Hand-over note after the customer visit

The customer builds a short 1U server for small data rooms. They want a sliding rail kit packed with every unit, so that one technician can fit the server, draw it out and swap it. They need 60,000 kits a year. It is a giveaway in the box, so it has to be cheap.

**The server.** 437 mm wide, 350 mm deep, up to 15 kg. Each side has M4 threads on its centre line, 53, 139, 198 and 310 mm behind the front face. It earths through its power cord.

**The rack.** Four-post, 19-inch, EIA-310, with 9.5 mm square holes. Hole columns are 465.1 ± 1.6 mm apart, the opening is 450 mm, and the posts are 2 to 3 mm thick. Their sites measure 650 to 839 mm over the outer faces of the front and rear posts.

**What it must do**
- Stay within one unit (44.45 mm) in height and 482.6 mm in width.
- Fit and release at all four posts without tools, with 25 N at most from a fingertip. A screwdriver is acceptable for securing the server itself.
- Let the server out by at least 180 mm, then hold it there so that it can neither drop out nor run back. It must then lift away. Hand releases here also take 25 N at most.
- Slide with 50 N or less.
- Survive a 150 N pull on one side of the front, and a 200 N sideways shove on the drawn-out server.
- Keep the server's rear from sagging onto the unit below. The gap is 0.8 mm.
- Stand no more than 50 mm ahead of the posts, because the racks have doors.
- Weigh no more than 1.5 kg.

**Use.** Dry, indoor rooms. The server is drawn out a few times a year.

The designer's answer:

**6.5 mm beside the server**

The opening leaves (450 − 437)/2 = 6.5 mm a side. A shelf under the server loses at once: 1.2 mm sheet doesn't fit a 0.8 mm gap, and 437 x 650 mm of it weighs 2.7 kg. Fixed ledges under the edges fail on the same gap. So the server hangs from its sides.

An inner rail is screwed to the chassis and runs in a C-channel, the outer member. Together they take 6.3 mm at the post. The channel is 37 mm high, so it is deep in the direction of the load.

I design for 15 kg, or 74 N a side. With the load 169 mm behind the front post of an 839 mm rack, the bending moment is 9.9 N·m. The channel's second moment of area is about 8,700 mm⁴, which gives 21 MPa. Strength doesn't set the sheet; play and sag matter more.

**Greased steel instead of balls**

Ball slides need races, cages and balls, which is a lot to pay for a few draws a year. Here the inner rail's two wings slide on the channel's walls, and lips keep them in. Play is 0.2 mm a side in height. Across the rack it is 0.4 mm towards the web and 0.6 mm towards the lips.

Drawn out, the server's centre lies 51 mm ahead of the channel's mouth. An inner rail of 320 mm, which ends just behind the last chassis screw, would keep only 88 mm of full-width wing inside and load the wings with 2.15 times the weight. At 15 kg and a friction of 0.15 that is 147 x 2.15 x 0.15 = 47 N, or about 51 N with the catches, which is too much. So the inner rail is 350 mm long, level with the chassis's rear, and keeps 118 mm inside. The mouth then carries 74 x (1 + 51/118) = 106 N and the wing's rear end 32 N, together 1.86 times the weight. That takes 147 x 1.86 x 0.15 = 41 N, or about 45 N with the catches. The wing edges are therefore brushed, plated and greased.

**One length for every rack**

Fixed rails would need a variant for each depth, and a clamped telescope needs a tool. I let the posts fix the length. A rear extension slides over the outer member, and nothing is tightened.

The server is short, so the outer member is the long piece, at 602 mm. The closed inner rail ends 344 mm behind the front post, ahead of the splice in every rack. The rear bracket takes another 47 mm, so 649 mm fits the shallowest rack. At 839 mm the sections overlap by 60 mm. The rear post carries about 15 N, and the overlapping walls see a couple of about 65 N.

A headed guide stud on the extension runs in a slot and keeps the two together while they are carried. It enters through a keyhole that it meets at 846 mm. Rails latched on 2 mm posts can open only to 842.8 mm, so they can't unhook in the rack. For fitting at 839 mm, the pair must open 4 mm to pass its pegs, and it can.

**Pegs and a spring leaf at each post**

Each rail end has a flange on the post's outer face. Behind it sits a zinc block with two pegs for the unit's top and bottom holes. Pegs of 9.2 mm in height leave 0.15 mm a side. Across the rack they are 8.2 mm and float 0.65 mm a side. Inwards the wings add 0.4 mm; outwards the post's edge leaves only 0.2 mm. That makes at least 0.85 mm, against the 0.8 mm a side by which the columns stray.

Separate steel pegs would need their own spacing and fixing. One casting holds the 31.75 mm pitch and also gives about 7 mm of M5 thread at the middle hole, where 1.2 mm sheet would hold hardly more than one turn. That thread takes the screw that secures the server.

A stainless leaf inside the channel snaps its nose out behind the post. To release it, a finger sinks the nose 3 mm. The front leaf is 17 x 0.8 mm with 50 mm free: 3EIδ/L³ gives 10 N, and its preset bow raises that to about 14 N. The rear leaf has only 33.5 mm free. At 0.8 mm it would need about 41 N, so it is 0.6 mm and needs about 17 N.

**Holding a drawn server**

A plain end stop would prevent a fall but let the server run back. It would also leave each rail to bend under a shove from the side. Instead a spring catch on the inner rail drops two teeth into notches in the outer member at 218.6 mm, and locks both ways.

The chassis then ties the rails together. A 200 N shove, 225 mm ahead of the posts, becomes 200 x 225/437 = 103 N along each rail. The catch's tongue stands ahead of the flange, where a finger presses it with about 10 N. The server then goes in or comes right out.

**The pull on the ear**

A loop handle is screwed to a bent ear on each inner rail, 7 mm from the chassis. A pull of 150 N bends the 21.5 mm wide floor behind the ear: 150 x 6.25 N·mm over 8.06 mm³, plus tension, is 121 MPa. DC01 may yield from 140 MPa. At 1.2 mm it would reach about 192 MPa, so the inner rail is 1.5 mm and only the outer pieces are 1.2 mm.

The handle screws' heads are 1.65 mm high and lie between ear and flange. The block's seat and staked pads therefore stand 1.7 mm proud. That is tight, but it needs no extra spacer.

**Tools for 120,000 of each**

- Channels and bracket: DC01 in progressive dies. This asks for one thickness per piece, and reliefs where the slot's rims end. The outer member and bracket are nickel plated, the inner rail and extension zinc plated.
- Leaves and catches: hard 301 strip, also in progressive dies, with nose and tooth bends of at least four thicknesses.
- Peg blocks (240,000) and handles: zinc die castings with draft and cored hollows, tapped afterwards.
- Guide stud: cold headed.
- Bought: twelve 3 mm tubular rivets, four countersunk 2.4 mm rivets, M3 x 8 handle screws, twelve low-head M4 screws (four spare), two M5 x 10 screws with washers, and a zip bag.

**Putting it together**

Stake a peg block to each flange, then rivet in the latch leaves. Set the guide stud in the extension and rivet on the rear bracket. Fix catch and handle to the inner rail, grease its wings and push it into the outer member. On site, press the catches and draw the inner rails out, screw them to the server, hook on the extensions, clip the rails to the posts, slide the server in, pressing the catches where they lock, and fit the two M5 screws.

**Check against the brief**

- Height 44.45 mm: met, 42.5 mm. Width 482.6 mm: met, 480.6 mm over the flanges.
- Depth 650 to 839 mm: met, with nothing to spare at 650 mm.
- Column tolerance: met at the drawn sizes only, 0.85 mm of float on the tighter side against 0.8 mm. Castings and sheet vary by more than that 0.05 mm, so the pegs and boss must be narrower; by how much is to be settled. At the ends of that float the pegs' root radii may hold the flange up to 0.3 mm off the post, which the latches allow.
- Four posts without tools: met, where a finger can get behind the post; the customer must still confirm that room. Release within 25 N: about 14 N in front, 17 N behind and 10 N at the catch; to be tested, as is the push that clips the rails on, not yet calculated.
- Travel of 180 mm, held both ways: met at a gentle draw, 218.6 mm; missed at a hard one, as the stops have no buffers. With both catches pressed, the server runs on about 125 mm and lifts away.
- Sliding within 50 N: not shown as far as the catch, about 45 N at full load; to be tested at 15 kg, as it rests on an assumed friction. Beyond the catch it soon passes 50 N unless the technician takes the weight. That stays open: a more slippery facing would only delay it, as ever less wing stays inside, so the customer must accept the lift.
- Pull of 150 N: not shown at the ear. The full floor sees 121 MPa against 140 MPa, but two 3 mm holes just behind leave 15.5 mm of it, which alone would see about 168 MPa. Either the wings' share must be calculated or the holes moved back. If the catch is locked, the front latch carries the pull at about 370 MPa, well within hard 301, which yields at about 965 MPa.
- Shove of 200 N: to be tested. It relies on both catches being locked; with them pressed, I estimate that the pair takes only about 60 N, so a way to brace the rails there must be found.
- Sag within 0.8 mm: missed in the deepest racks. Play at pegs, wings and splice alone uses about 0.8 mm, and bending brings the estimate to 1.2 mm at 15 kg. A deeper chassis would sag more. The extensions must overlap further and the pegs and wings fit closer in height only; by how much has to be worked out and measured at 15 kg, as closer wings may bind and closer pegs may not enter every rack's holes.
- 50 mm ahead of the posts: met, 42.2 mm.
- Mass 1.5 kg: met, about 1.31 kg. The six long channels make up 1.11 kg of it.
- Cheap: not costed. Before release it needs suppliers' quotes and a target price from the customer.

Two limits belong in the instructions. There is no bumper, so the server must be drawn gently to its stop. The handles are for pulling and not for lifting.

A hard draw would still strike the catches and front latches that keep 15 kg from falling, so each rail needs a buffer at its stop. How it can soften the blow within the 6.3 mm, and still let the catch lock and the rail come out, has to be worked out and then tested with hard draws at full load.

The model that follows has neither the buffers nor the remedy for the sag yet: please hold its release until both are made, the other open points are closed and every test named above is passed.

design.py (build123d, millimetres) builds the pieces and their assembly, and ends with product, the parts list, where each made piece names the folder of its shop programs. Its other words: bodies: what moves as one, the first standing still; joins: how the copies of a body hold; joints: a tree, each at 0 in the pose drawn; flexible: thin and springy; stops: copies that meet at the end of a range; followers: pushed along until they touch; order: each copy with the way it comes from, and how far; show: about six seconds of the product at work; set: formed after fitting; comes_out: pulls right out; beside: lies by the product; in_place: wound, tied or threaded where it sits; limbs: a latch, tab or flap that bends as part of its piece; yearly: how many are made in a year; spec: the ratings, loads, sizes and flows of such a product; tools: tool points with their payload.

FILE: design.py
"""In each rail x is across (upright in the rack), y runs back from the face of the post, z outward from the chassis.
The same pieces serve left and right."""
from math import atan, cos, degrees, radians, sin, tan

from build123d import *


# EIA-310 rack with 9.5 square holes, and the chassis between its posts
HOLE_COLUMNS, CHASSIS_W, PEG_PITCH = 465.1, 437, 31.75
DEPTH_MIN, DEPTH_MAX = 650, 839
PEG_Z = (HOLE_COLUMNS - CHASSIS_W) / 2

T, INNER_T = 1.2, 1.5  # sheet of the outer parts, and of the inner rail, whose ear carries the handle
BEND_R, TIGHT_R, CORNER_R = 1.2, 0.8, 1
PLAY = 0.2
SLIDE_T = 6.3  # passes between the chassis and the 450 opening
WEB_Z = SLIDE_T - T

# Outer member, a C-channel whose flat walls carry the inner rail's wings; the rear bracket has the same section and flange
OUTER_L, OUTER_W, LIP, TRACK_R, TRACK_START = 602, 37, 2, T / 2, 1
WEB_PLAY, LIP_PLAY = 0.4, 0.6  # with the pegs' float they take up the 1.6 by which the hole columns may stray
TRACK = WEB_PLAY + INNER_T + LIP_PLAY
TRACK_X, LIP_Z = OUTER_W / 2 - T - TRACK_R, WEB_Z - TRACK - T
OUTER_SECTION = [TRACK_X, (-90, TRACK_R), TRACK - 2 * TRACK_R, (-90, TRACK_R), LIP]
FLARE = [0.3, (-14, BEND_R), 2.8]  # the lips run on ahead of the walls and lead the wings in
FLANGE_W, FLANGE_H, FLANGE_R, NECK_W = 42.5, 15.5, 2.5, 31  # within 1U
WINDOW_W, WINDOW_FROM, WINDOW_TO = 18, 3.2, 14
LOCK_W, LOCK_L = 25, 6  # a notch in each side of the front window takes a tooth of the catch
BEAD_W, BEAD_H = 9.5, 2
SLOT_W, KEYHOLE, KEYHOLE_L = 4.5, 7, 5.6
RIM_X = 7  # the long bead outruns a form tool, and is bent up as the slot's two rims, relieved at their ends
SHORT_BEAD_Y, SHORT_BEAD_L, SHORT_BEAD_HOLE_Y = 303, 39, 289
DIMPLE_YS, DIMPLE_D, DIMPLE_HOLE = (22, 38, 90, 119), 8, 4
RIB_X, RIB_Y, RIB_L, RIB_W, RIB_H = 9.5, 50, 64, 1.2, 0.5
NUB_Y, NUB_D = 572, 2.4  # as high as the bead: the extension's web rides on them

# Peg block, behind each flange: two pegs for the top and bottom square holes of a rack unit, and M5 at its middle hole
BLOCK_T, BLOCK_DROP = 1.8, 6.4
PEG_H, PEG_W = 9.2, 8.2  # close in the hole's height, and free to float across it
PEG_L, PEG_R, PEG_LEAD, PEG_CORE, ROOT_R = 4, 1.5, 0.6, 4.5, 0.3
BOSS_L, LOCK_THREAD, LOCK_SINK = 3, 5, 5.6  # the boss's length and its thread
SEAT_D = 8.6  # a seat stands level with the pads, so that the lock screw clamps the ear on solid metal
STUD_W, STUD_L, PAD_W, PAD_L, PAD_H, PAD_R = 5.5, 8.5, 6.5, 9.5, 1.7, 0.7
FIT, DRAFT = 0.2, 1.5
FLANGE_Y = -BLOCK_T - T  # outer face of the flange
SEAT_Y = FLANGE_Y - PAD_H
FLANGE_TOP = SLIDE_T + FLANGE_H
NECK = [TRACK_START + BLOCK_T - BEND_R, (90, BEND_R), PLAY]  # from the walls to the flange's full width

# Latch leaves, for posts 2 to 3 thick
FRONT_T, REAR_T, LEAF_W, LEAF_END, LEAF_ROOT = 0.8, 0.6, 17, 5, 2.5  # the rear leaf is shorter, and so thinner
FRONT_BOW_Y, REAR_BOW_Y = 40, 30
LEAF_BEND, FRONT_FREE, REAR_FREE = (0.1, 8 * FRONT_T), 2, 2  # bowed further than they sit, so that they press on the web
FRONT_PRESS, REAR_PRESS = -3.6, -5.4  # degrees that sink the nose clear of the post
NOSE_Y, NOSE_R = 13.8, 4 * FRONT_T
NOSE = [(50, NOSE_R), 1.5, (-40, NOSE_R), 4.1]  # a ramp for the post, then a raised flat for the finger

# Rivets: DIN 7340 A 3 x 0.3, tubular, and MS20427 3/32 in, countersunk
FRONT_RIVETS = [(0, 58.5), (0, 71.5)]
REAR_RIVETS = [(-4, 42), (4, 42)]
RIVET_D, RIVET_HOLE, RIVET_WALL, RIVET_HEAD, RIVET_RIM_H = 3, 3.1, 0.3, 4.5, 0.5
FLUSH_D, FLUSH_HOLE, FLUSH_HEAD, FLUSH_CONE = 2.4, 2.5, 4.55, 100

# Rear bracket and extension, a plain channel whose walls fit over the outer member's and end level with its lips
BRACKET_L, BRACKET_OUT = 47, 29.5  # the length inside the extension
BRIDGE_Y, BRIDGE_L, BRIDGE_W = 22, 18, 12
EXT_L, EXT_PLAY, EXT_Z = 268, 0.1, SLIDE_T + BEAD_H
EXT_SECTION = [OUTER_W / 2 + EXT_PLAY - TIGHT_R, (-90, TIGHT_R), EXT_Z - LIP_Z - TIGHT_R]
EXT_HOLE_YS, EXT_HOLE = (14.5, 133.5, 149, 254), 4.5
FOOT_X, FOOT_W, FOOT_ANGLE = 11.8, 9, 35
FOOT_RIVET_Y, SKID_L = 8.5, 12
FEET = [(16.5, -1, 13, RIVET_HOLE, FOOT_RIVET_Y),  # root, way, length, hole and its y: riveted to the bracket
        (EXT_L - SKID_L, 1, SKID_L, 3.5, EXT_L - 4)]  # skids on the outer member's web
FOOT_RIVETS = [(x, BRACKET_OUT + FOOT_RIVET_Y) for x in (-FOOT_X, FOOT_X)]

# Guide stud: its head goes through the keyhole and runs under the slot's rims, and the web at their ends stops it
GUIDE_Y, GUIDE_BORE, GUIDE_BORE_L = 240, 2, 1  # the bore's length in the sheet
GUIDE_D, GUIDE_L, GUIDE_HEAD, GUIDE_HEAD_H = SLOT_W - PLAY, T + EXT_PLAY, KEYHOLE - PLAY, 1.2
LATCH_PLAY, GUIDE_HOLD = 2, 3  # of each latched end on the thinnest post; from the keyhole to where the head is held
GUIDE_FROM = DEPTH_MIN - BRACKET_OUT - GUIDE_Y
KEYHOLE_Y = GUIDE_FROM + DEPTH_MAX - DEPTH_MIN + 2 * LATCH_PLAY + GUIDE_HOLD  # beyond the reach of a rail that is latched at both ends
SLOT_FROM, SLOT_TO = GUIDE_FROM - GUIDE_HEAD / 2, KEYHOLE_Y + GUIDE_HOLD + GUIDE_HEAD / 2
BEAD_Y, BEAD_L = (SLOT_FROM + SLOT_TO) / 2, SLOT_TO - SLOT_FROM - 2 * T
RELIEF_YS = (SLOT_FROM + T / 2, SLOT_TO - T / 2)

# Inner rail, from the outer face of its ear to the chassis's rear
INNER_L, FLOOR_W, INNER_W, WALL_ANGLE = 350, 21.5, OUTER_W - 2 * (T + PLAY), 65
WING_START, WING_LEAD = 4.8, (1.5, 6)
EAR_W, EAR_H, EAR_R, EAR_HOLE = 32, 19.5, 2, 6
EAR_ROOT, EAR = INNER_T + BEND_R + PLAY, [PLAY, (90, BEND_R), EAR_H - INNER_T - BEND_R]
CHASSIS_YS, CHASSIS_THREAD, CHASSIS_HOLE = (53, 139, 198, 310), 4, 4.5  # low-head screws into the chassis side
SIGHT_Y, SIGHT_D = 108, 7.5
PIN_HOLES, PIN_HOLE = [(-6, 7.5), (6, 7.5)], 3
NOTCH_Y, NOTCH_L, NOTCH = 223, 11, [0.5, (WALL_ANGLE, TIGHT_R)]  # a slit through one shoulder

# Lock-out catch, from its first rivet
CATCH_Y, CATCH_T, CATCH_W, CATCH_L, TONGUE_W, TONGUE_R = 267, 0.8, 10.5, 55, 16, 2.5
CATCH_RIVETS = [(0, 0), (0, 8)]
CATCH_ROOT, CATCH_BEND, CATCH_FREE, CATCH_PRESS = 3, (1.5, 8 * CATCH_T), 4, -1.4
CATCH_ARM = [(CATCH_W / 2, 0), (CATCH_W / 2, -14), (TONGUE_W / 2, -20)]  # narrow where it flexes
TOOTH_AT, TOOTH_L, TOOTH = 36, 5, [(50, 4 * CATCH_T), 0.9]
RAMP_L, RAMP_H = 1.2, 0.7  # above each locking face: they lead the teeth of the pressed leaf under the web

# Handle
HANDLE_L, HANDLE_T, HANDLE_Z, HANDLE_RING, HANDLE_GAP, HANDLE_R = 36, 6, 7, 5.5, 13.5, 1
HANDLE_NECK, HANDLE_EYE = 6, 15
HANDLE_X, HANDLE_THREAD, HANDLE_HOLE, HANDLE_SCREW_L = 11, 3, 3.4, 8  # two screws through the ear, with thread locker
POCKET_X, POCKET_Y, POCKET_D, POCKET_DEPTH = 12.7, 11.5, 3.4, 4.5
TAP_DEPTH, TAP_DRILL, DRILL_DEPTH = 7.6, 2.5, 8.5

# Bag of screws
BAG_W, BAG_L, FILM = 54, 91, 0.1
BAG_ROWS = [(0, 1), (5, 9), (14, 13), (42, 13), (62, 5), (86, 1.2), (87.5, 2.2), (89, 1), (BAG_L, 1)]  # along it, height; the zip at 87.5

CLOSED_Y = SEAT_Y - INNER_T  # the ear rests on the peg block's seat and pads
STROKE = CLOSED_Y + CATCH_Y - CATCH_ROOT - TOOTH_AT - WINDOW_FROM  # until the teeth meet the front edge of their notches
DRAWN = 66


def joggle(step, angle, radius, t=T):
    """Two opposite bends that offset a sheet by step: the moves, and the length that they span."""
    a, arcs = radians(angle), 2 * radius + t
    slope = (abs(step) - arcs * (1 - cos(a))) / sin(a)
    turn = angle if step > 0 else -angle
    return [(turn, radius), slope, (-turn, radius)], arcs * sin(a) + slope * cos(a)


def k_factor(radius, t):
    return 0.38 if radius <= t else 0.43 if radius <= 3 * t else 0.5


def developed(moves, t=T):
    """Length of the flat that a row of moves takes."""
    return sum(radians(abs(m[0])) * (m[1] + k_factor(m[1], t) * t) if isinstance(m, tuple) else m for m in moves)


FOOT_STEP, FOOT_RUN = joggle(-BEAD_H, FOOT_ANGLE, BEND_R)
RIM_STEP, RIM_RUN = joggle(BEAD_H, 45, TRACK_R)
RIM = [*RIM_STEP, RIM_X - RIM_RUN - SLOT_W / 2]
WALL, WALL_RUN = joggle(WEB_Z - WEB_PLAY - INNER_T, WALL_ANGLE, TIGHT_R, INNER_T)
INNER_SECTION = [FLOOR_W / 2, *WALL, (INNER_W - FLOOR_W) / 2 - WALL_RUN]


def bent(start, moves, t=T, way=1):
    """Section of bent sheet from its underside at start: a number is a straight, (angle, inside radius) a bend up."""
    with BuildSketch() as section:
        with BuildLine():
            point, heading = Vector(start, t / 2), Vector(way, 0)
            for move in moves:
                if isinstance(move, tuple):
                    line = JernArc(point, heading, move[1] + t / 2, way * move[0])
                else:
                    line = Line(point, point + heading * move)
                point, heading = line @ 1, line % 1
        trace(line_width=t)
    return section.sketch


def channel(moves, start, end, t=T):
    """A length of a symmetric section."""
    with BuildPart() as rail:
        with BuildSketch(Plane.XZ.offset(-end)):
            add([bent(0, moves, t), bent(0, moves, t, way=-1)])
        extrude(amount=end - start)
    return rail.part


def embossed(part, places, length, width, height):
    """The part with beads or dimples pressed up at 45 degrees; the sizes are those of the top."""
    with BuildPart() as punch:
        with BuildSketch():
            if length > width:
                SlotOverall(length + 2 * height, width + 2 * height, rotation=90)
            else:
                Circle(width / 2 + height)
        extrude(amount=height, taper=45)
    with BuildPart() as sheet:
        add(part)
        with Locations(*[(x, y, T) for x, y in places]):
            add(punch.part)
        with Locations(*places):
            add(punch.part, mode=Mode.SUBTRACT)
    return sheet.part


def rack_end(length, rivets):
    """C-channel with the rack flange, the latch window and the leaf's rivet holes."""
    with BuildPart() as rail:
        add(channel(OUTER_SECTION, TRACK_START, length))
        with BuildSketch(Plane.YZ):
            add(bent(TRACK_START, NECK, way=-1))
        extrude(amount=NECK_W / 2, both=True)
        with BuildSketch(Plane.XZ.offset(BLOCK_T)):
            height = FLANGE_H - BEND_R - PLAY
            with Locations((0, T + FLANGE_H - height / 2)):
                RectangleRounded(FLANGE_W, height, FLANGE_R)
            with Locations((0, PEG_Z - WEB_Z)):
                Circle(SEAT_D / 2 + FIT, mode=Mode.SUBTRACT)
                with GridLocations(PEG_PITCH, 0, 2, 1):
                    SlotOverall(STUD_L + FIT, STUD_W + FIT, rotation=90, mode=Mode.SUBTRACT)
        extrude(amount=T)
        with BuildSketch():
            with Locations((0, (WINDOW_FROM + WINDOW_TO) / 2)):
                RectangleRounded(WINDOW_W, WINDOW_TO - WINDOW_FROM, TIGHT_R)
            with Locations(*rivets):
                Circle(RIVET_HOLE / 2)
        extrude(amount=T, mode=Mode.SUBTRACT)
    return rail.part


def make_outer_member():
    rail = rack_end(OUTER_L, FRONT_RIVETS)
    rail = embossed(rail, [(0, SHORT_BEAD_Y)], SHORT_BEAD_L, BEAD_W, BEAD_H)
    rail = embossed(rail, [(0, y) for y in DIMPLE_YS], DIMPLE_D, DIMPLE_D, BEAD_H)
    rail = embossed(rail, [(-RIB_X, RIB_Y), (RIB_X, RIB_Y)], RIB_L, RIB_W, RIB_H)
    rail = embossed(rail, [(-FOOT_X, NUB_Y), (FOOT_X, NUB_Y)], NUB_D, NUB_D, BEAD_H)
    with BuildPart() as outer:
        add(rail)
        with Locations((0, BEAD_Y, T / 2)):
            Box(2 * RIM_X, BEAD_L, T, mode=Mode.SUBTRACT)
        with BuildSketch(Plane.XZ.offset(-BEAD_Y)):
            add([bent(-RIM_X, RIM), bent(RIM_X, RIM, way=-1)])
        extrude(amount=BEAD_L / 2, both=True)
        with BuildSketch():
            with Locations(*[(0, y) for y in RELIEF_YS]):
                SlotCenterToCenter(2 * RIM_X, T)
            with Locations((0, KEYHOLE_Y)):
                RectangleRounded(KEYHOLE, KEYHOLE_L, TRACK_R)
            with Locations(*[(0, y) for y in (*DIMPLE_YS, SHORT_BEAD_HOLE_Y)]):
                Circle(DIMPLE_HOLE / 2)
            with Locations((0, WINDOW_FROM + LOCK_L / 2)):
                RectangleRounded(LOCK_W, LOCK_L, TRACK_R)
        extrude(amount=T + BEAD_H, mode=Mode.SUBTRACT)
        with BuildSketch(Plane.YZ.offset(-TRACK_X), Plane.YZ.offset(TRACK_X - LIP)):
            add(Pos(0, LIP_Z - WEB_Z) * bent(TRACK_START, FLARE, way=-1))
        extrude(amount=LIP)
    return outer.part


def make_rear_bracket():
    with BuildPart() as bracket:
        add(rack_end(BRACKET_L, REAR_RIVETS + FOOT_RIVETS))
        for z, mode in ((T, Mode.ADD), (0, Mode.SUBTRACT)):  # a lanced bridge behind the window
            with BuildSketch(Plane.XZ.offset(-BRIDGE_Y)):
                with Locations((0, z)):
                    Trapezoid(BRIDGE_L, BEAD_H, 45, align=(Align.CENTER, Align.MIN))
            extrude(amount=BRIDGE_W / 2, both=True, mode=mode)
    return bracket.part


def make_extension():
    with BuildPart() as extension:
        add(channel(EXT_SECTION, 0, EXT_L))
        for root, way, length, hole, hole_y in FEET:
            with Locations((-FOOT_X, root + way * length / 2, T / 2), (FOOT_X, root + way * length / 2, T / 2)):
                Box(FOOT_W, length, T, mode=Mode.SUBTRACT)
            with BuildSketch(Plane.YZ.offset(-FOOT_X), Plane.YZ.offset(FOOT_X)):
                add(bent(root, [*FOOT_STEP, length - developed(FOOT_STEP)], way=way))
            extrude(amount=FOOT_W / 2, both=True)
            with Locations((-FOOT_X, hole_y), (FOOT_X, hole_y)):
                Hole(hole / 2)
        with Locations(*[(0, y) for y in EXT_HOLE_YS]):
            Hole(EXT_HOLE / 2)
        with Locations((0, GUIDE_Y)):
            Hole(RIVET_HOLE / 2)
    return extension.part


def make_guide_stud(rolled=True):
    """A shoulder rivet; origin on its shoulder. Its hollow tail is rolled over the extension's web."""
    tail = RIVET_RIM_H * (RIVET_HEAD**2 - GUIDE_BORE**2) / (RIVET_D**2 - GUIDE_BORE**2)
    end = [(RIVET_D / 2, T), (RIVET_HEAD / 2, T), (RIVET_HEAD / 2, T + RIVET_RIM_H)] if rolled else [(RIVET_D / 2, T + tail)]
    with BuildPart() as stud:
        with BuildSketch(Plane.XZ):
            Polygon((0, -GUIDE_L - GUIDE_HEAD_H), (GUIDE_HEAD / 2, -GUIDE_L - GUIDE_HEAD_H), (GUIDE_HEAD / 2, -GUIDE_L),
                    (GUIDE_D / 2, -GUIDE_L), (GUIDE_D / 2, 0), (RIVET_D / 2, 0), *end, (GUIDE_BORE / 2, end[-1][1]),
                    (GUIDE_BORE / 2, T - GUIDE_BORE_L), (0, T - GUIDE_BORE_L), align=None)
        revolve(axis=Axis.Z)
    return stud.part


def make_inner_rail():
    with BuildPart() as inner:
        add(channel(INNER_SECTION, WING_START, INNER_L, INNER_T))
        with Locations((0, EAR_ROOT, 0)):
            Box(FLOOR_W, WING_START - EAR_ROOT, INNER_T, align=(Align.CENTER, Align.MIN, Align.MIN))
        with BuildSketch(Plane.YZ):
            add(bent(EAR_ROOT, EAR, INNER_T, way=-1))
        extrude(amount=EAR_W / 2, both=True)
        fillet(inner.edges().filter_by(Axis.Y).group_by(Axis.Z)[-1], EAR_R)
        with BuildSketch(Plane.XZ.offset(-INNER_T)):
            with Locations((0, PEG_Z)):
                Circle(EAR_HOLE / 2)
            with Locations((-HANDLE_X, HANDLE_Z), (HANDLE_X, HANDLE_Z)):
                Circle(HANDLE_HOLE / 2)
        extrude(amount=INNER_T, mode=Mode.SUBTRACT)
        with BuildSketch():
            with Locations(*[(0, y) for y in CHASSIS_YS]):
                Circle(CHASSIS_HOLE / 2)
            with Locations((0, SIGHT_Y)):
                Circle(SIGHT_D / 2)
            with Locations(*PIN_HOLES):
                Circle(PIN_HOLE / 2)
            for side in (-1, 1):  # lead-ins of the wings
                x = side * INNER_W / 2
                Polygon((x, INNER_L), (x - side * WING_LEAD[0], INNER_L), (x, INNER_L - WING_LEAD[1]), align=None)
        extrude(amount=WEB_Z, both=True, mode=Mode.SUBTRACT)
        with BuildSketch(Plane.XZ.offset(-NOTCH_Y)):
            add(bent(FLOOR_W / 2 - NOTCH[0], NOTCH, INNER_T))
        extrude(amount=NOTCH_L / 2, both=True, mode=Mode.SUBTRACT)
        with Locations(*[Location((x, CATCH_Y + y, 0), (180, 0, 0)) for x, y in CATCH_RIVETS]):
            CounterSinkHole(FLUSH_HOLE / 2, FLUSH_HEAD / 2, counter_sink_angle=FLUSH_CONE)
    return inner.part


def make_peg_block(staked=True, bore=LOCK_THREAD):
    """Origin on the face that lies on the post, pegs along +z, y outward. Its two studs are staked over the flange."""
    top = FLANGE_TOP - PEG_Z
    with BuildPart() as block:
        with BuildSketch():
            with Locations((0, (top - BLOCK_DROP) / 2)):
                RectangleRounded(FLANGE_W, top + BLOCK_DROP, FLANGE_R)
        extrude(amount=-BLOCK_T)
        with BuildSketch():
            with GridLocations(PEG_PITCH, 0, 2, 1):
                RectangleRounded(PEG_H, PEG_W, PEG_R)
        extrude(amount=PEG_L, taper=DRAFT)
        chamfer(block.edges().group_by(Axis.Z)[-1], PEG_LEAD)
        with BuildSketch(Plane.XY.offset(PEG_L)):
            with GridLocations(PEG_PITCH, 0, 2, 1):
                Circle(PEG_CORE / 2)
        extrude(amount=-PEG_L, taper=2 * DRAFT, mode=Mode.SUBTRACT)
        with BuildSketch():
            Circle(PEG_W / 2)
        extrude(amount=BOSS_L)
        *floors, seat = block.faces().filter_by_position(Axis.Z, -FIT, FIT).sort_by(SortBy.AREA)
        fillet([edge for shape in (*floors, *seat.inner_wires()) for edge in shape.edges()], ROOT_R)
        area = lambda l, w: SlotOverall(l, w, mode=Mode.PRIVATE).area
        with BuildSketch(Plane.XY.offset(-BLOCK_T)):
            with GridLocations(PEG_PITCH, 0, 2, 1):
                SlotOverall(STUD_L, STUD_W, rotation=90)
            tail = PAD_H * area(PAD_L, PAD_W) / area(STUD_L, STUD_W)
        extrude(amount=-T if staked else -T - tail, taper=0 if staked else DRAFT)
        if staked:
            with BuildSketch(Plane.XY.offset(FLANGE_Y)):
                with GridLocations(PEG_PITCH, 0, 2, 1):
                    SlotOverall(PAD_L, PAD_W, rotation=90)
            extrude(amount=-PAD_H)
            fillet(block.edges().group_by(Axis.Z)[0], PAD_R)
        with BuildSketch(Plane.XY.offset(-BLOCK_T)):
            Circle(SEAT_D / 2)
        extrude(amount=SEAT_Y + BLOCK_T, taper=DRAFT)
        if bore:
            with Locations(Location((0, 0, SEAT_Y), (180, 0, 0))):
                CounterSinkHole(bore / 2, LOCK_SINK / 2, counter_sink_angle=90)
    return block.part


def latch_leaf(rivets, bow, t):
    """Lies under the web, its top on z = 0. The post rides up its nose, which then springs out behind it; a finger presses it in again."""
    end = rivets[-1][1] + LEAF_END
    with BuildPart() as leaf:
        with BuildSketch(Plane.YZ):
            add(Pos(0, -t) * bent(end, [end - bow, LEAF_BEND, bow - NOSE_Y, *NOSE], t, way=-1))
        extrude(amount=LEAF_W / 2, both=True)
        fillet(leaf.edges().filter_by(Axis.Z).group_by(Axis.Y)[-1], CORNER_R)
        with Locations(*rivets):
            Hole(RIVET_HOLE / 2)
    return leaf.part


def make_front_latch():
    return latch_leaf(FRONT_RIVETS, FRONT_BOW_Y, FRONT_T)


def make_rear_latch():
    return latch_leaf(REAR_RIVETS, REAR_BOW_Y, REAR_T)

def make_catch():
    """Its two teeth are led in by the flange's bend, ride on the outer member's web, and spring into the window's notches.

    There they lock the rail both ways, so that a push from the side is borne along the two rails and doesn't bend them.
    The tongue then seats under the web's front edge and stands ahead of the flange: pressed, it lets the server go in or come out.
    """
    end, outside = CATCH_RIVETS[-1][1] + LEAF_END, CATCH_BEND[1] + CATCH_T
    arm = Pos(0, -CATCH_ROOT, outside) * Rot(-CATCH_BEND[0], 0, 0) * Pos(0, 0, -outside)
    with BuildPart() as catch:
        with BuildSketch(Plane.YZ):
            add(bent(end, [end + CATCH_ROOT, CATCH_BEND], CATCH_T, way=-1))
        extrude(amount=CATCH_W / 2)
        with BuildSketch(Plane(arm)):
            Polygon((0, -CATCH_L), (TONGUE_W / 2, -CATCH_L), *reversed(CATCH_ARM), (0, 0), align=None)
        extrude(amount=CATCH_T)
        with BuildSketch(Plane(arm * Plane.XZ.offset(TOOTH_AT).location)):
            add(bent(TONGUE_W / 2, TOOTH, CATCH_T))
        extrude(amount=-TOOTH_L)
        crest = catch.faces().sort_by(Axis((0, 0, 0), (1, 0, 1)))[-1]
        chamfer(crest.edges().sort_by(SortBy.LENGTH)[:2], RAMP_L, RAMP_H, reference=crest)
        mirror(about=Plane.YZ)
        corners = catch.edges().filter_by(lambda edge: edge.length < 2 * CATCH_T).group_by(Axis.Y)
        fillet(corners[0] + corners[-1], TONGUE_R)
        with Locations(*CATCH_RIVETS):
            Hole(FLUSH_HOLE / 2)
    return catch.part


def make_handle(tapped=True):
    """Origin between its feet, on the parting plane; the loop points to -y."""
    outside, centre = EAR_W / 2, EAR_W / 2 - HANDLE_L
    inside = outside - HANDLE_RING
    with BuildPart() as handle:
        with BuildSketch():
            with BuildLine():
                Polyline((HANDLE_GAP / 2, -HANDLE_NECK), (HANDLE_GAP / 2, T), (outside, T), (outside, centre))
                CenterArc((0, centre), outside, 0, -90)
                neck = Vector(HANDLE_GAP / 2, -HANDLE_NECK)
                turn = (neck + Vector(inside, -HANDLE_EYE)) / 2
                TangentArc(neck, turn, tangent=(0, -1))
                TangentArc((inside, -HANDLE_EYE), turn, tangent=(0, 1))
                Line((inside, -HANDLE_EYE), (inside, centre))
                CenterArc((0, centre), inside, 0, -90)
                mirror(about=Plane.YZ)
            make_face()
        extrude(amount=HANDLE_T / 2, taper=DRAFT)
        rim = handle.edges().group_by(lambda edge: abs(edge.center().Z))[-1]
        fillet([edge for edge in rim if edge.center().Y < 0], HANDLE_R)
        split(bisect_by=Plane.XZ)  # flat feet
        mirror(about=Plane.XY)
        with BuildSketch(Plane.XY.offset(-HANDLE_T / 2)):  # cored pockets on the chassis side
            with Locations((-POCKET_X, -POCKET_Y), (POCKET_X, -POCKET_Y)):
                Circle(POCKET_D / 2)
        extrude(amount=POCKET_DEPTH, taper=2 * DRAFT, mode=Mode.SUBTRACT)
        if tapped:
            with Locations(*[Location((x, 0, 0), (-90, 0, 0)) for x in (-HANDLE_X, HANDLE_X)]):
                CounterBoreHole(TAP_DRILL / 2, HANDLE_THREAD / 2, TAP_DEPTH, DRILL_DEPTH)
    return handle.part


def make_tubular_rivet(grip):
    """DIN 7340, as set: its rolled rim stands on z = 0, and its flat head lies below the grip, inside the channel."""
    with BuildPart() as rivet:
        Cylinder(RIVET_HEAD / 2, RIVET_RIM_H, align=(Align.CENTER, Align.CENTER, Align.MIN))
        Cylinder(RIVET_D / 2, grip, align=(Align.CENTER, Align.CENTER, Align.MAX))
        with Locations((0, 0, -grip - RIVET_WALL / 2)):
            Cylinder(RIVET_HEAD / 2, RIVET_WALL)
        Hole(RIVET_D / 2 - RIVET_WALL)
    return rivet.part


def make_flush_rivet():
    """MS20427, as set: flush with the face that lies on the chassis, its tail upset to 1.5 d by 0.3 d."""
    grip, r = INNER_T + CATCH_T, FLUSH_D / 2
    sink = (FLUSH_HEAD / 2 - r) / tan(radians(FLUSH_CONE / 2))
    with BuildPart() as rivet:
        with BuildSketch(Plane.XZ):
            Polygon((0, 0), (FLUSH_HEAD / 2, 0), (r, sink), (r, grip), (1.5 * r, grip), (1.5 * r, grip + 0.6 * r), (0, grip + 0.6 * r), align=None)
        revolve(axis=Axis.Z)
    return rivet.part


def make_screw(d, length, head_d, head_h, rim):
    """A button, pan or low head screw: the head stands on z = 0."""
    with BuildPart() as screw:  # without its drive recess
        with BuildSketch(Plane.XZ):
            with BuildLine():
                Polyline((0.3 * head_d, head_h), (0, head_h), (0, -length), (0.38 * d, -length),
                         (d / 2, 0.12 * d - length), (d / 2, 0), (head_d / 2, 0), (head_d / 2, rim))
                RadiusArc((head_d / 2, rim), (0.3 * head_d, head_h), -head_d / 2)
            make_face()
        revolve(axis=Axis.Z)
    return screw.part


def make_washer():
    """ISO 7089 M5."""
    with BuildPart() as washer:
        Cylinder(5, 1, align=(Align.CENTER, Align.CENTER, Align.MIN))
        Hole(5.3 / 2)
    return washer.part


def make_bag():
    """A zip bag, bulged by its screws."""
    with BuildPart() as bag:
        for wall, mode in ((0, Mode.ADD), (FILM, Mode.SUBTRACT)):
            for y, height in BAG_ROWS:
                with BuildSketch(Plane.XZ.offset(-max(y, wall))):
                    edge = BAG_W / 2 - 2 * wall
                    with BuildLine():
                        Polyline((-edge, 0.5 - wall), (-edge, wall), (edge, wall), (edge, 0.5 - wall))
                        ThreePointArc((edge, 0.5 - wall), (0, height - wall), (-edge, 0.5 - wall))
                    make_face()
            loft(ruled=True, mode=mode)
    return bag.part


# Places within a rail
BLOCK_AT = Pos(0, 0, PEG_Z) * Rot(90, 0, 0) * Rot(0, 180, 0)
WEB_AT = Pos(0, 0, WEB_Z)
CATCH_AT = Pos(0, CATCH_Y, INNER_T)
EXT_AT = Pos(0, BRACKET_OUT, EXT_Z)

TILT = degrees(atan((FLANGE_TOP - EXT_Z) / (BEAD_Y + BEAD_L / 2)))
SLIDES = [Location(), Pos(82.5, -17, 0) * Rot(0, 0, -0.8) * Rot(-TILT, 0, 0) * Pos(0, 0, FLANGE_TOP) * Rot(0, 180, 0)]
INNERS = [SLIDES[0] * Pos(0, CLOSED_Y - DRAWN, 0), SLIDES[1] * Pos(0, CLOSED_Y, 0)]
REARS = [Pos(-87, -47.5, -LIP_Z) * Rot(0, 0, 1.4), Pos(-98.5, 578.5, -LIP_Z) * Rot(0, 0, 180.8)]
BAG_AT = Pos(-175, 207, 0) * Rot(0, 0, 3.5)

# x, y and heading of the screws in the bag: their places
RAIL_SCREWS = [(x, y + x / 8, 180 + 35 * sin(x + y)) for y in (12, 21, 30) for x in (-16, -6, 4, 14)]
LOCK_SCREWS, WASHERS = [(-8, 43, 160), (7, 44, 205)], [(-19, 41), (19, 39)]
RAIL_SCREW, LOCK_SCREW = (CHASSIS_THREAD, 5, 8, 1.5, 1), (LOCK_THREAD, 10, 9.5, 3.7, 1.6)


def lying(screw, x, y, turn):
    """Where a screw lies in the bag, on the rim of its head and on its tip."""
    d, length, head_d = screw[:3]
    lean = atan((head_d - d) / 2 / (length - 0.12 * d))
    return BAG_AT * Pos(x, y, FILM + head_d / 2 * cos(lean)) * Rot(0, 0, turn) * Rot(90 - degrees(lean), 0, 0)


if __name__ == "__main__":
    outer, inner, extension, bracket = make_outer_member(), make_inner_rail(), make_extension(), make_rear_bracket()
    block, front_latch, rear_latch = make_peg_block(), make_front_latch(), make_rear_latch()
    catch, handle, stud, flush_rivet = make_catch(), make_handle(), make_guide_stud(), make_flush_rivet()
    front_rivet, rear_rivet, foot_rivet = (make_tubular_rivet(T + t) for t in (FRONT_T, REAR_T, T))
    handle_screw = make_screw(HANDLE_THREAD, HANDLE_SCREW_L, 5.7, 1.65, 0.25)
    rail_screw, lock_screw, washer = make_screw(*RAIL_SCREW), make_screw(*LOCK_SCREW), make_washer()
    assembly = Compound(children=[
        *[at * WEB_AT * outer for at in SLIDES],  # Outer member
        *[at * inner for at in INNERS],  # Inner rail
        *[at * EXT_AT * extension for at in REARS],  # Extension
        *[at * WEB_AT * bracket for at in REARS],  # Rear bracket
        *[at * BLOCK_AT * block for at in SLIDES + REARS],  # Peg block
        *[at * WEB_AT * front_latch for at in SLIDES],  # Front latch
        *[at * WEB_AT * rear_latch for at in REARS],  # Rear latch
        *[at * CATCH_AT * catch for at in INNERS],  # Catch
        *[at * Pos(0, 0, HANDLE_Z) * handle for at in INNERS],  # Handle
        *[at * Pos(x, INNER_T, HANDLE_Z) * Rot(-90, 0, 0) * handle_screw for at in INNERS for x in (-HANDLE_X, HANDLE_X)],  # Handle screw
        *[at * EXT_AT * Pos(0, GUIDE_Y, 0) * stud for at in REARS],  # Guide stud
        *[at * Pos(x, y, SLIDE_T) * front_rivet for at in SLIDES for x, y in FRONT_RIVETS],  # Leaf rivet
        *[at * Pos(x, y, SLIDE_T) * rear_rivet for at in REARS for x, y in REAR_RIVETS],  # Rear leaf rivet
        *[at * Pos(x, y, SLIDE_T + T) * foot_rivet for at in REARS for x, y in FOOT_RIVETS],  # Foot rivet
        *[at * Pos(x, CATCH_Y + y, 0) * flush_rivet for at in INNERS for x, y in CATCH_RIVETS],  # Catch rivet
        BAG_AT * make_bag(),  # Bag-1
        *[lying(RAIL_SCREW, *place) * rail_screw for place in RAIL_SCREWS],  # Rail screw
        *[lying(LOCK_SCREW, *place) * lock_screw for place in LOCK_SCREWS],  # Lock screw
        *[BAG_AT * Pos(x, y, FILM) * washer for x, y in WASHERS],  # Washer
    ])


def copies(name, *numbers):
    return [f"{name}-{n}" for n in numbers]


def pair(name, n):
    """The two copies that belong to the nth rail or rack end."""
    return copies(name, 2 * n - 1, 2 * n)


def spot(at, *point):
    return list((at * Pos(*point)).position)


def way(at, *direction):
    return list((at * Pos(*direction)).position - at.position)


def made(folder, material, finish, **more):
    return {"folder": folder, "material": material, "finish": finish, **more}


def inner_copies(n):
    return [f"Inner rail-{n}", f"Catch-{n}", f"Handle-{n}", *pair("Catch rivet", n), *pair("Handle screw", n)]


def rack_end_steps(rail, block, latch, rivets, at):
    return [{"put": [rail]},
            {"put": [block], "from": way(at, 0, 1, 0), "travel": 5},
            {"put": [latch], "from": way(at, 0, 0, -1), "travel": 15},
            {"put": rivets, "from": way(at, 0, 0, -1), "travel": 15}]


def slide_steps(n, at):
    inner_steps = [{"put": [f"Inner rail-{n}"]},
                   {"put": [f"Catch-{n}"], "from": way(at, 0, 0, 1), "travel": 15},
                   {"put": pair("Catch rivet", n), "from": way(at, 0, 0, -1), "travel": 10},
                   {"put": [f"Handle-{n}"], "from": way(at, 0, -1, 0), "travel": 15},
                   {"put": pair("Handle screw", n), "from": way(at, 0, 1, 0), "travel": 15}]
    return [*rack_end_steps(f"Outer member-{n}", f"Peg block-{n}", f"Front latch-{n}", pair("Leaf rivet", n), at),
            {"group": f"inner {n}", "steps": inner_steps},
            {"put": [f"@inner {n}"], "from": way(at, 0, -1, 0), "travel": INNER_L + 10}]


def rear_steps(n, at):
    bracket_steps = rack_end_steps(f"Rear bracket-{n}", f"Peg block-{n + 2}", f"Rear latch-{n}", pair("Rear leaf rivet", n), at)
    return [{"put": [f"Extension-{n}"]},
            {"put": [f"Guide stud-{n}"], "from": way(at, 0, 0, -1), "travel": 15},
            {"group": f"bracket {n}", "steps": bracket_steps},
            {"put": [f"@bracket {n}"], "from": way(at, 0, -1, 0), "travel": 30},
            {"put": pair("Foot rivet", n), "from": way(at, 0, 0, -1), "travel": 15}]


def laid(name, steps):
    return [{"group": name, "steps": steps}, {"put": ["@" + name], "from": [0, 0, 1], "travel": 30}]


def limb(name, copy, at, root, tip, z, turn):
    """The part of a leaf between its root and its tip; a positive turn lifts the tip."""
    return {"name": name, "of": copy, "box": [[-LOCK_W / 2, tip, -1], [LOCK_W / 2, root, SLIDE_T]],
            "at": spot(at, 0, root, z), "axis": way(at, -1, 0, 0), "range": turn}


SIDES = (1, 2)
RAILS = copies("Outer member", *SIDES) + copies("Rear bracket", *SIDES)
OUT = [STROKE - DRAWN, STROKE]
IN_BAG = copies("Rail screw", *range(1, len(RAIL_SCREWS) + 1)) + copies("Lock screw", *SIDES) + copies("Washer", *SIDES)

product = {
    "name": "1U friction rail kit",
    "yearly": 60000,
    # The outer member and the extension are stamped with their burr inside the channel, away from the hands
    "pieces": {
        "Outer member": made("outer_member", "steel DC01", "nickel"),
        "Inner rail": made("inner_rail", "steel DC01", "zinc steel"),
        "Extension": made("extension", "steel DC01", "zinc steel"),
        "Rear bracket": made("rear_bracket", "steel DC01", "nickel"),
        "Peg block": made("peg_block", "zinc", "zinc", set=True),
        "Front latch": made("front_latch", "stainless spring steel 301", "stainless steel", flexible=True),
        "Rear latch": made("rear_latch", "stainless spring steel 301", "stainless steel", flexible=True),
        "Catch": made("catch", "stainless spring steel 301", "stainless steel", flexible=True),
        "Guide stud": made("guide_stud", "cold-heading steel C10C", "zinc steel", set=True),
        "Handle": made("handle", "zinc", "light grey paint"),
        "Handle screw": {"bought": "ISO7380 M3x8", "finish": "zinc steel"},
        "Leaf rivet": {"bought": "tubular rivet DIN 7340 A 3 x 0.3 x 3.5", "material": "steel", "finish": "zinc steel", "set": True},
        "Rear leaf rivet": {"bought": "tubular rivet DIN 7340 A 3 x 0.3 x 3.5", "material": "steel", "finish": "zinc steel", "set": True},
        "Foot rivet": {"bought": "tubular rivet DIN 7340 A 3 x 0.3 x 4", "material": "steel", "finish": "zinc steel", "set": True},
        "Catch rivet": {"bought": "countersunk rivet MS20427 3/32 x 3/16 in", "material": "steel", "finish": "zinc steel", "set": True},
        "Bag": {"bought": "zip bag 55 x 90", "material": "LDPE", "finish": "clear", "flexible": True},
        "Rail screw": {"bought": "low-head socket screw M4 x 5, head 8 x 1.5, with locking patch", "material": "steel", "finish": "zinc steel",
                       "threads": [{"male": True, "d": CHASSIS_THREAD, "pitch": 0.7, "from": [0, 0, 0], "to": [0, 0, -RAIL_SCREW[1]]}]},
        "Lock screw": {"bought": "ISO7045 M5x10", "finish": "zinc steel"},
        "Washer": {"bought": "ISO7089 M5"},
    },
    "bodies": {"outer rails": [], **{f"inner rail {n}": inner_copies(n) for n in SIDES}},
    "joins": [*[[f"Peg block-{n}", rail, "stake"] for n, rail in enumerate(RAILS, 1)],
              *[[f"Guide stud-{n}", f"Extension-{n}", "stake"] for n in SIDES],
              *[[rivet, f"Outer member-{n}", "stake"] for n in SIDES for rivet in pair("Leaf rivet", n)],
              *[[rivet, f"Rear bracket-{n}", "stake"] for n in SIDES for rivet in pair("Rear leaf rivet", n)],
              *[[rivet, f"Extension-{n}", "stake"] for n in SIDES for rivet in pair("Foot rivet", n)],
              *[[rivet, f"Catch-{n}", "stake"] for n in SIDES for rivet in pair("Catch rivet", n)]],
    # Each range ends where the catch locks the rail; with the catch pressed it runs on about 125 mm and comes out
    "joints": [{"name": f"slide {n}", "type": "slide", "on": "outer rails", "moves": f"inner rail {n}", "at": spot(at, 0, 0, WEB_Z),
                "axis": way(at, 0, -1, 0), "range": [out - STROKE, out], "comes_out": True} for n, at, out in zip(SIDES, SLIDES, OUT)],
    "limbs": [*[limb(f"catch {n}", f"Catch-{n}", at * CATCH_AT, -CATCH_ROOT, -CATCH_ROOT - CATCH_L - 2, CATCH_T / 2, [CATCH_PRESS, CATCH_FREE])
                for n, at in zip(SIDES, INNERS)],
              *[limb(f"front latch {n}", f"Front latch-{n}", at * WEB_AT, FRONT_RIVETS[0][1] - LEAF_ROOT, 0, -FRONT_T / 2, [FRONT_PRESS, 0])
                for n, at in zip(SIDES, SLIDES)],
              *[limb(f"rear latch {n}", f"Rear latch-{n}", at * WEB_AT, REAR_RIVETS[0][1] - LEAF_ROOT, 0, -REAR_T / 2, [REAR_PRESS, 0])
                for n, at in zip(SIDES, REARS)]],
    "followers": [{"joint": f"catch {n}", "between": [f"catch {n}", f"Outer member-{n}"], "toward": 1} for n in SIDES],
    "stops": [{"joint": f"slide {n}", "at": out - STROKE, "between": [f"Inner rail-{n}", f"Peg block-{n}"]} for n, out in zip(SIDES, OUT)],
    "beside": ["Bag-1", *IN_BAG],
    "order": [*slide_steps(1, SLIDES[0]), *laid("second slide", slide_steps(2, SLIDES[1])),
              *laid("first extension", rear_steps(1, REARS[0])), *laid("second extension", rear_steps(2, REARS[1])),
              *laid("screws", [*[{"put": [copy], "from": [0, 0, 1], "travel": 15} for copy in IN_BAG], {"put": ["Bag-1"], "in_place": "opened"}])],
    # The two lock screws hold the server closed: a swap undoes them, draws it to the catches and presses these
    "spec": {"mates": [["Peg block-1", "rack 19 rail"]], "rated_kg": 15,
             "loads": [{"on": "Handle-1", "newtons": 150, "way": [0, -1, 0]}],
             "swap": {"pull": [0, -1, 0], "grip": "Handle-1", "release": "catch 1", "tools": True, "undo": copies("Lock screw", *SIDES)}},
    "show": [{"move": {"slide 1": OUT[0], "slide 2": OUT[1]}, "seconds": 2},
             {"move": {"catch 1": CATCH_PRESS, "catch 2": CATCH_PRESS}, "seconds": 0.4},
             {"move": {"slide 1": -DRAWN, "slide 2": 0}, "seconds": 2},
             {"move": {"catch 1": 0, "catch 2": 0, "front latch 1": FRONT_PRESS, "rear latch 1": REAR_PRESS}, "seconds": 0.6},
             {"move": {"front latch 1": 0, "rear latch 1": 0}, "seconds": 0.4},
             {"move": {"slide 1": 0}, "seconds": 1}],
}
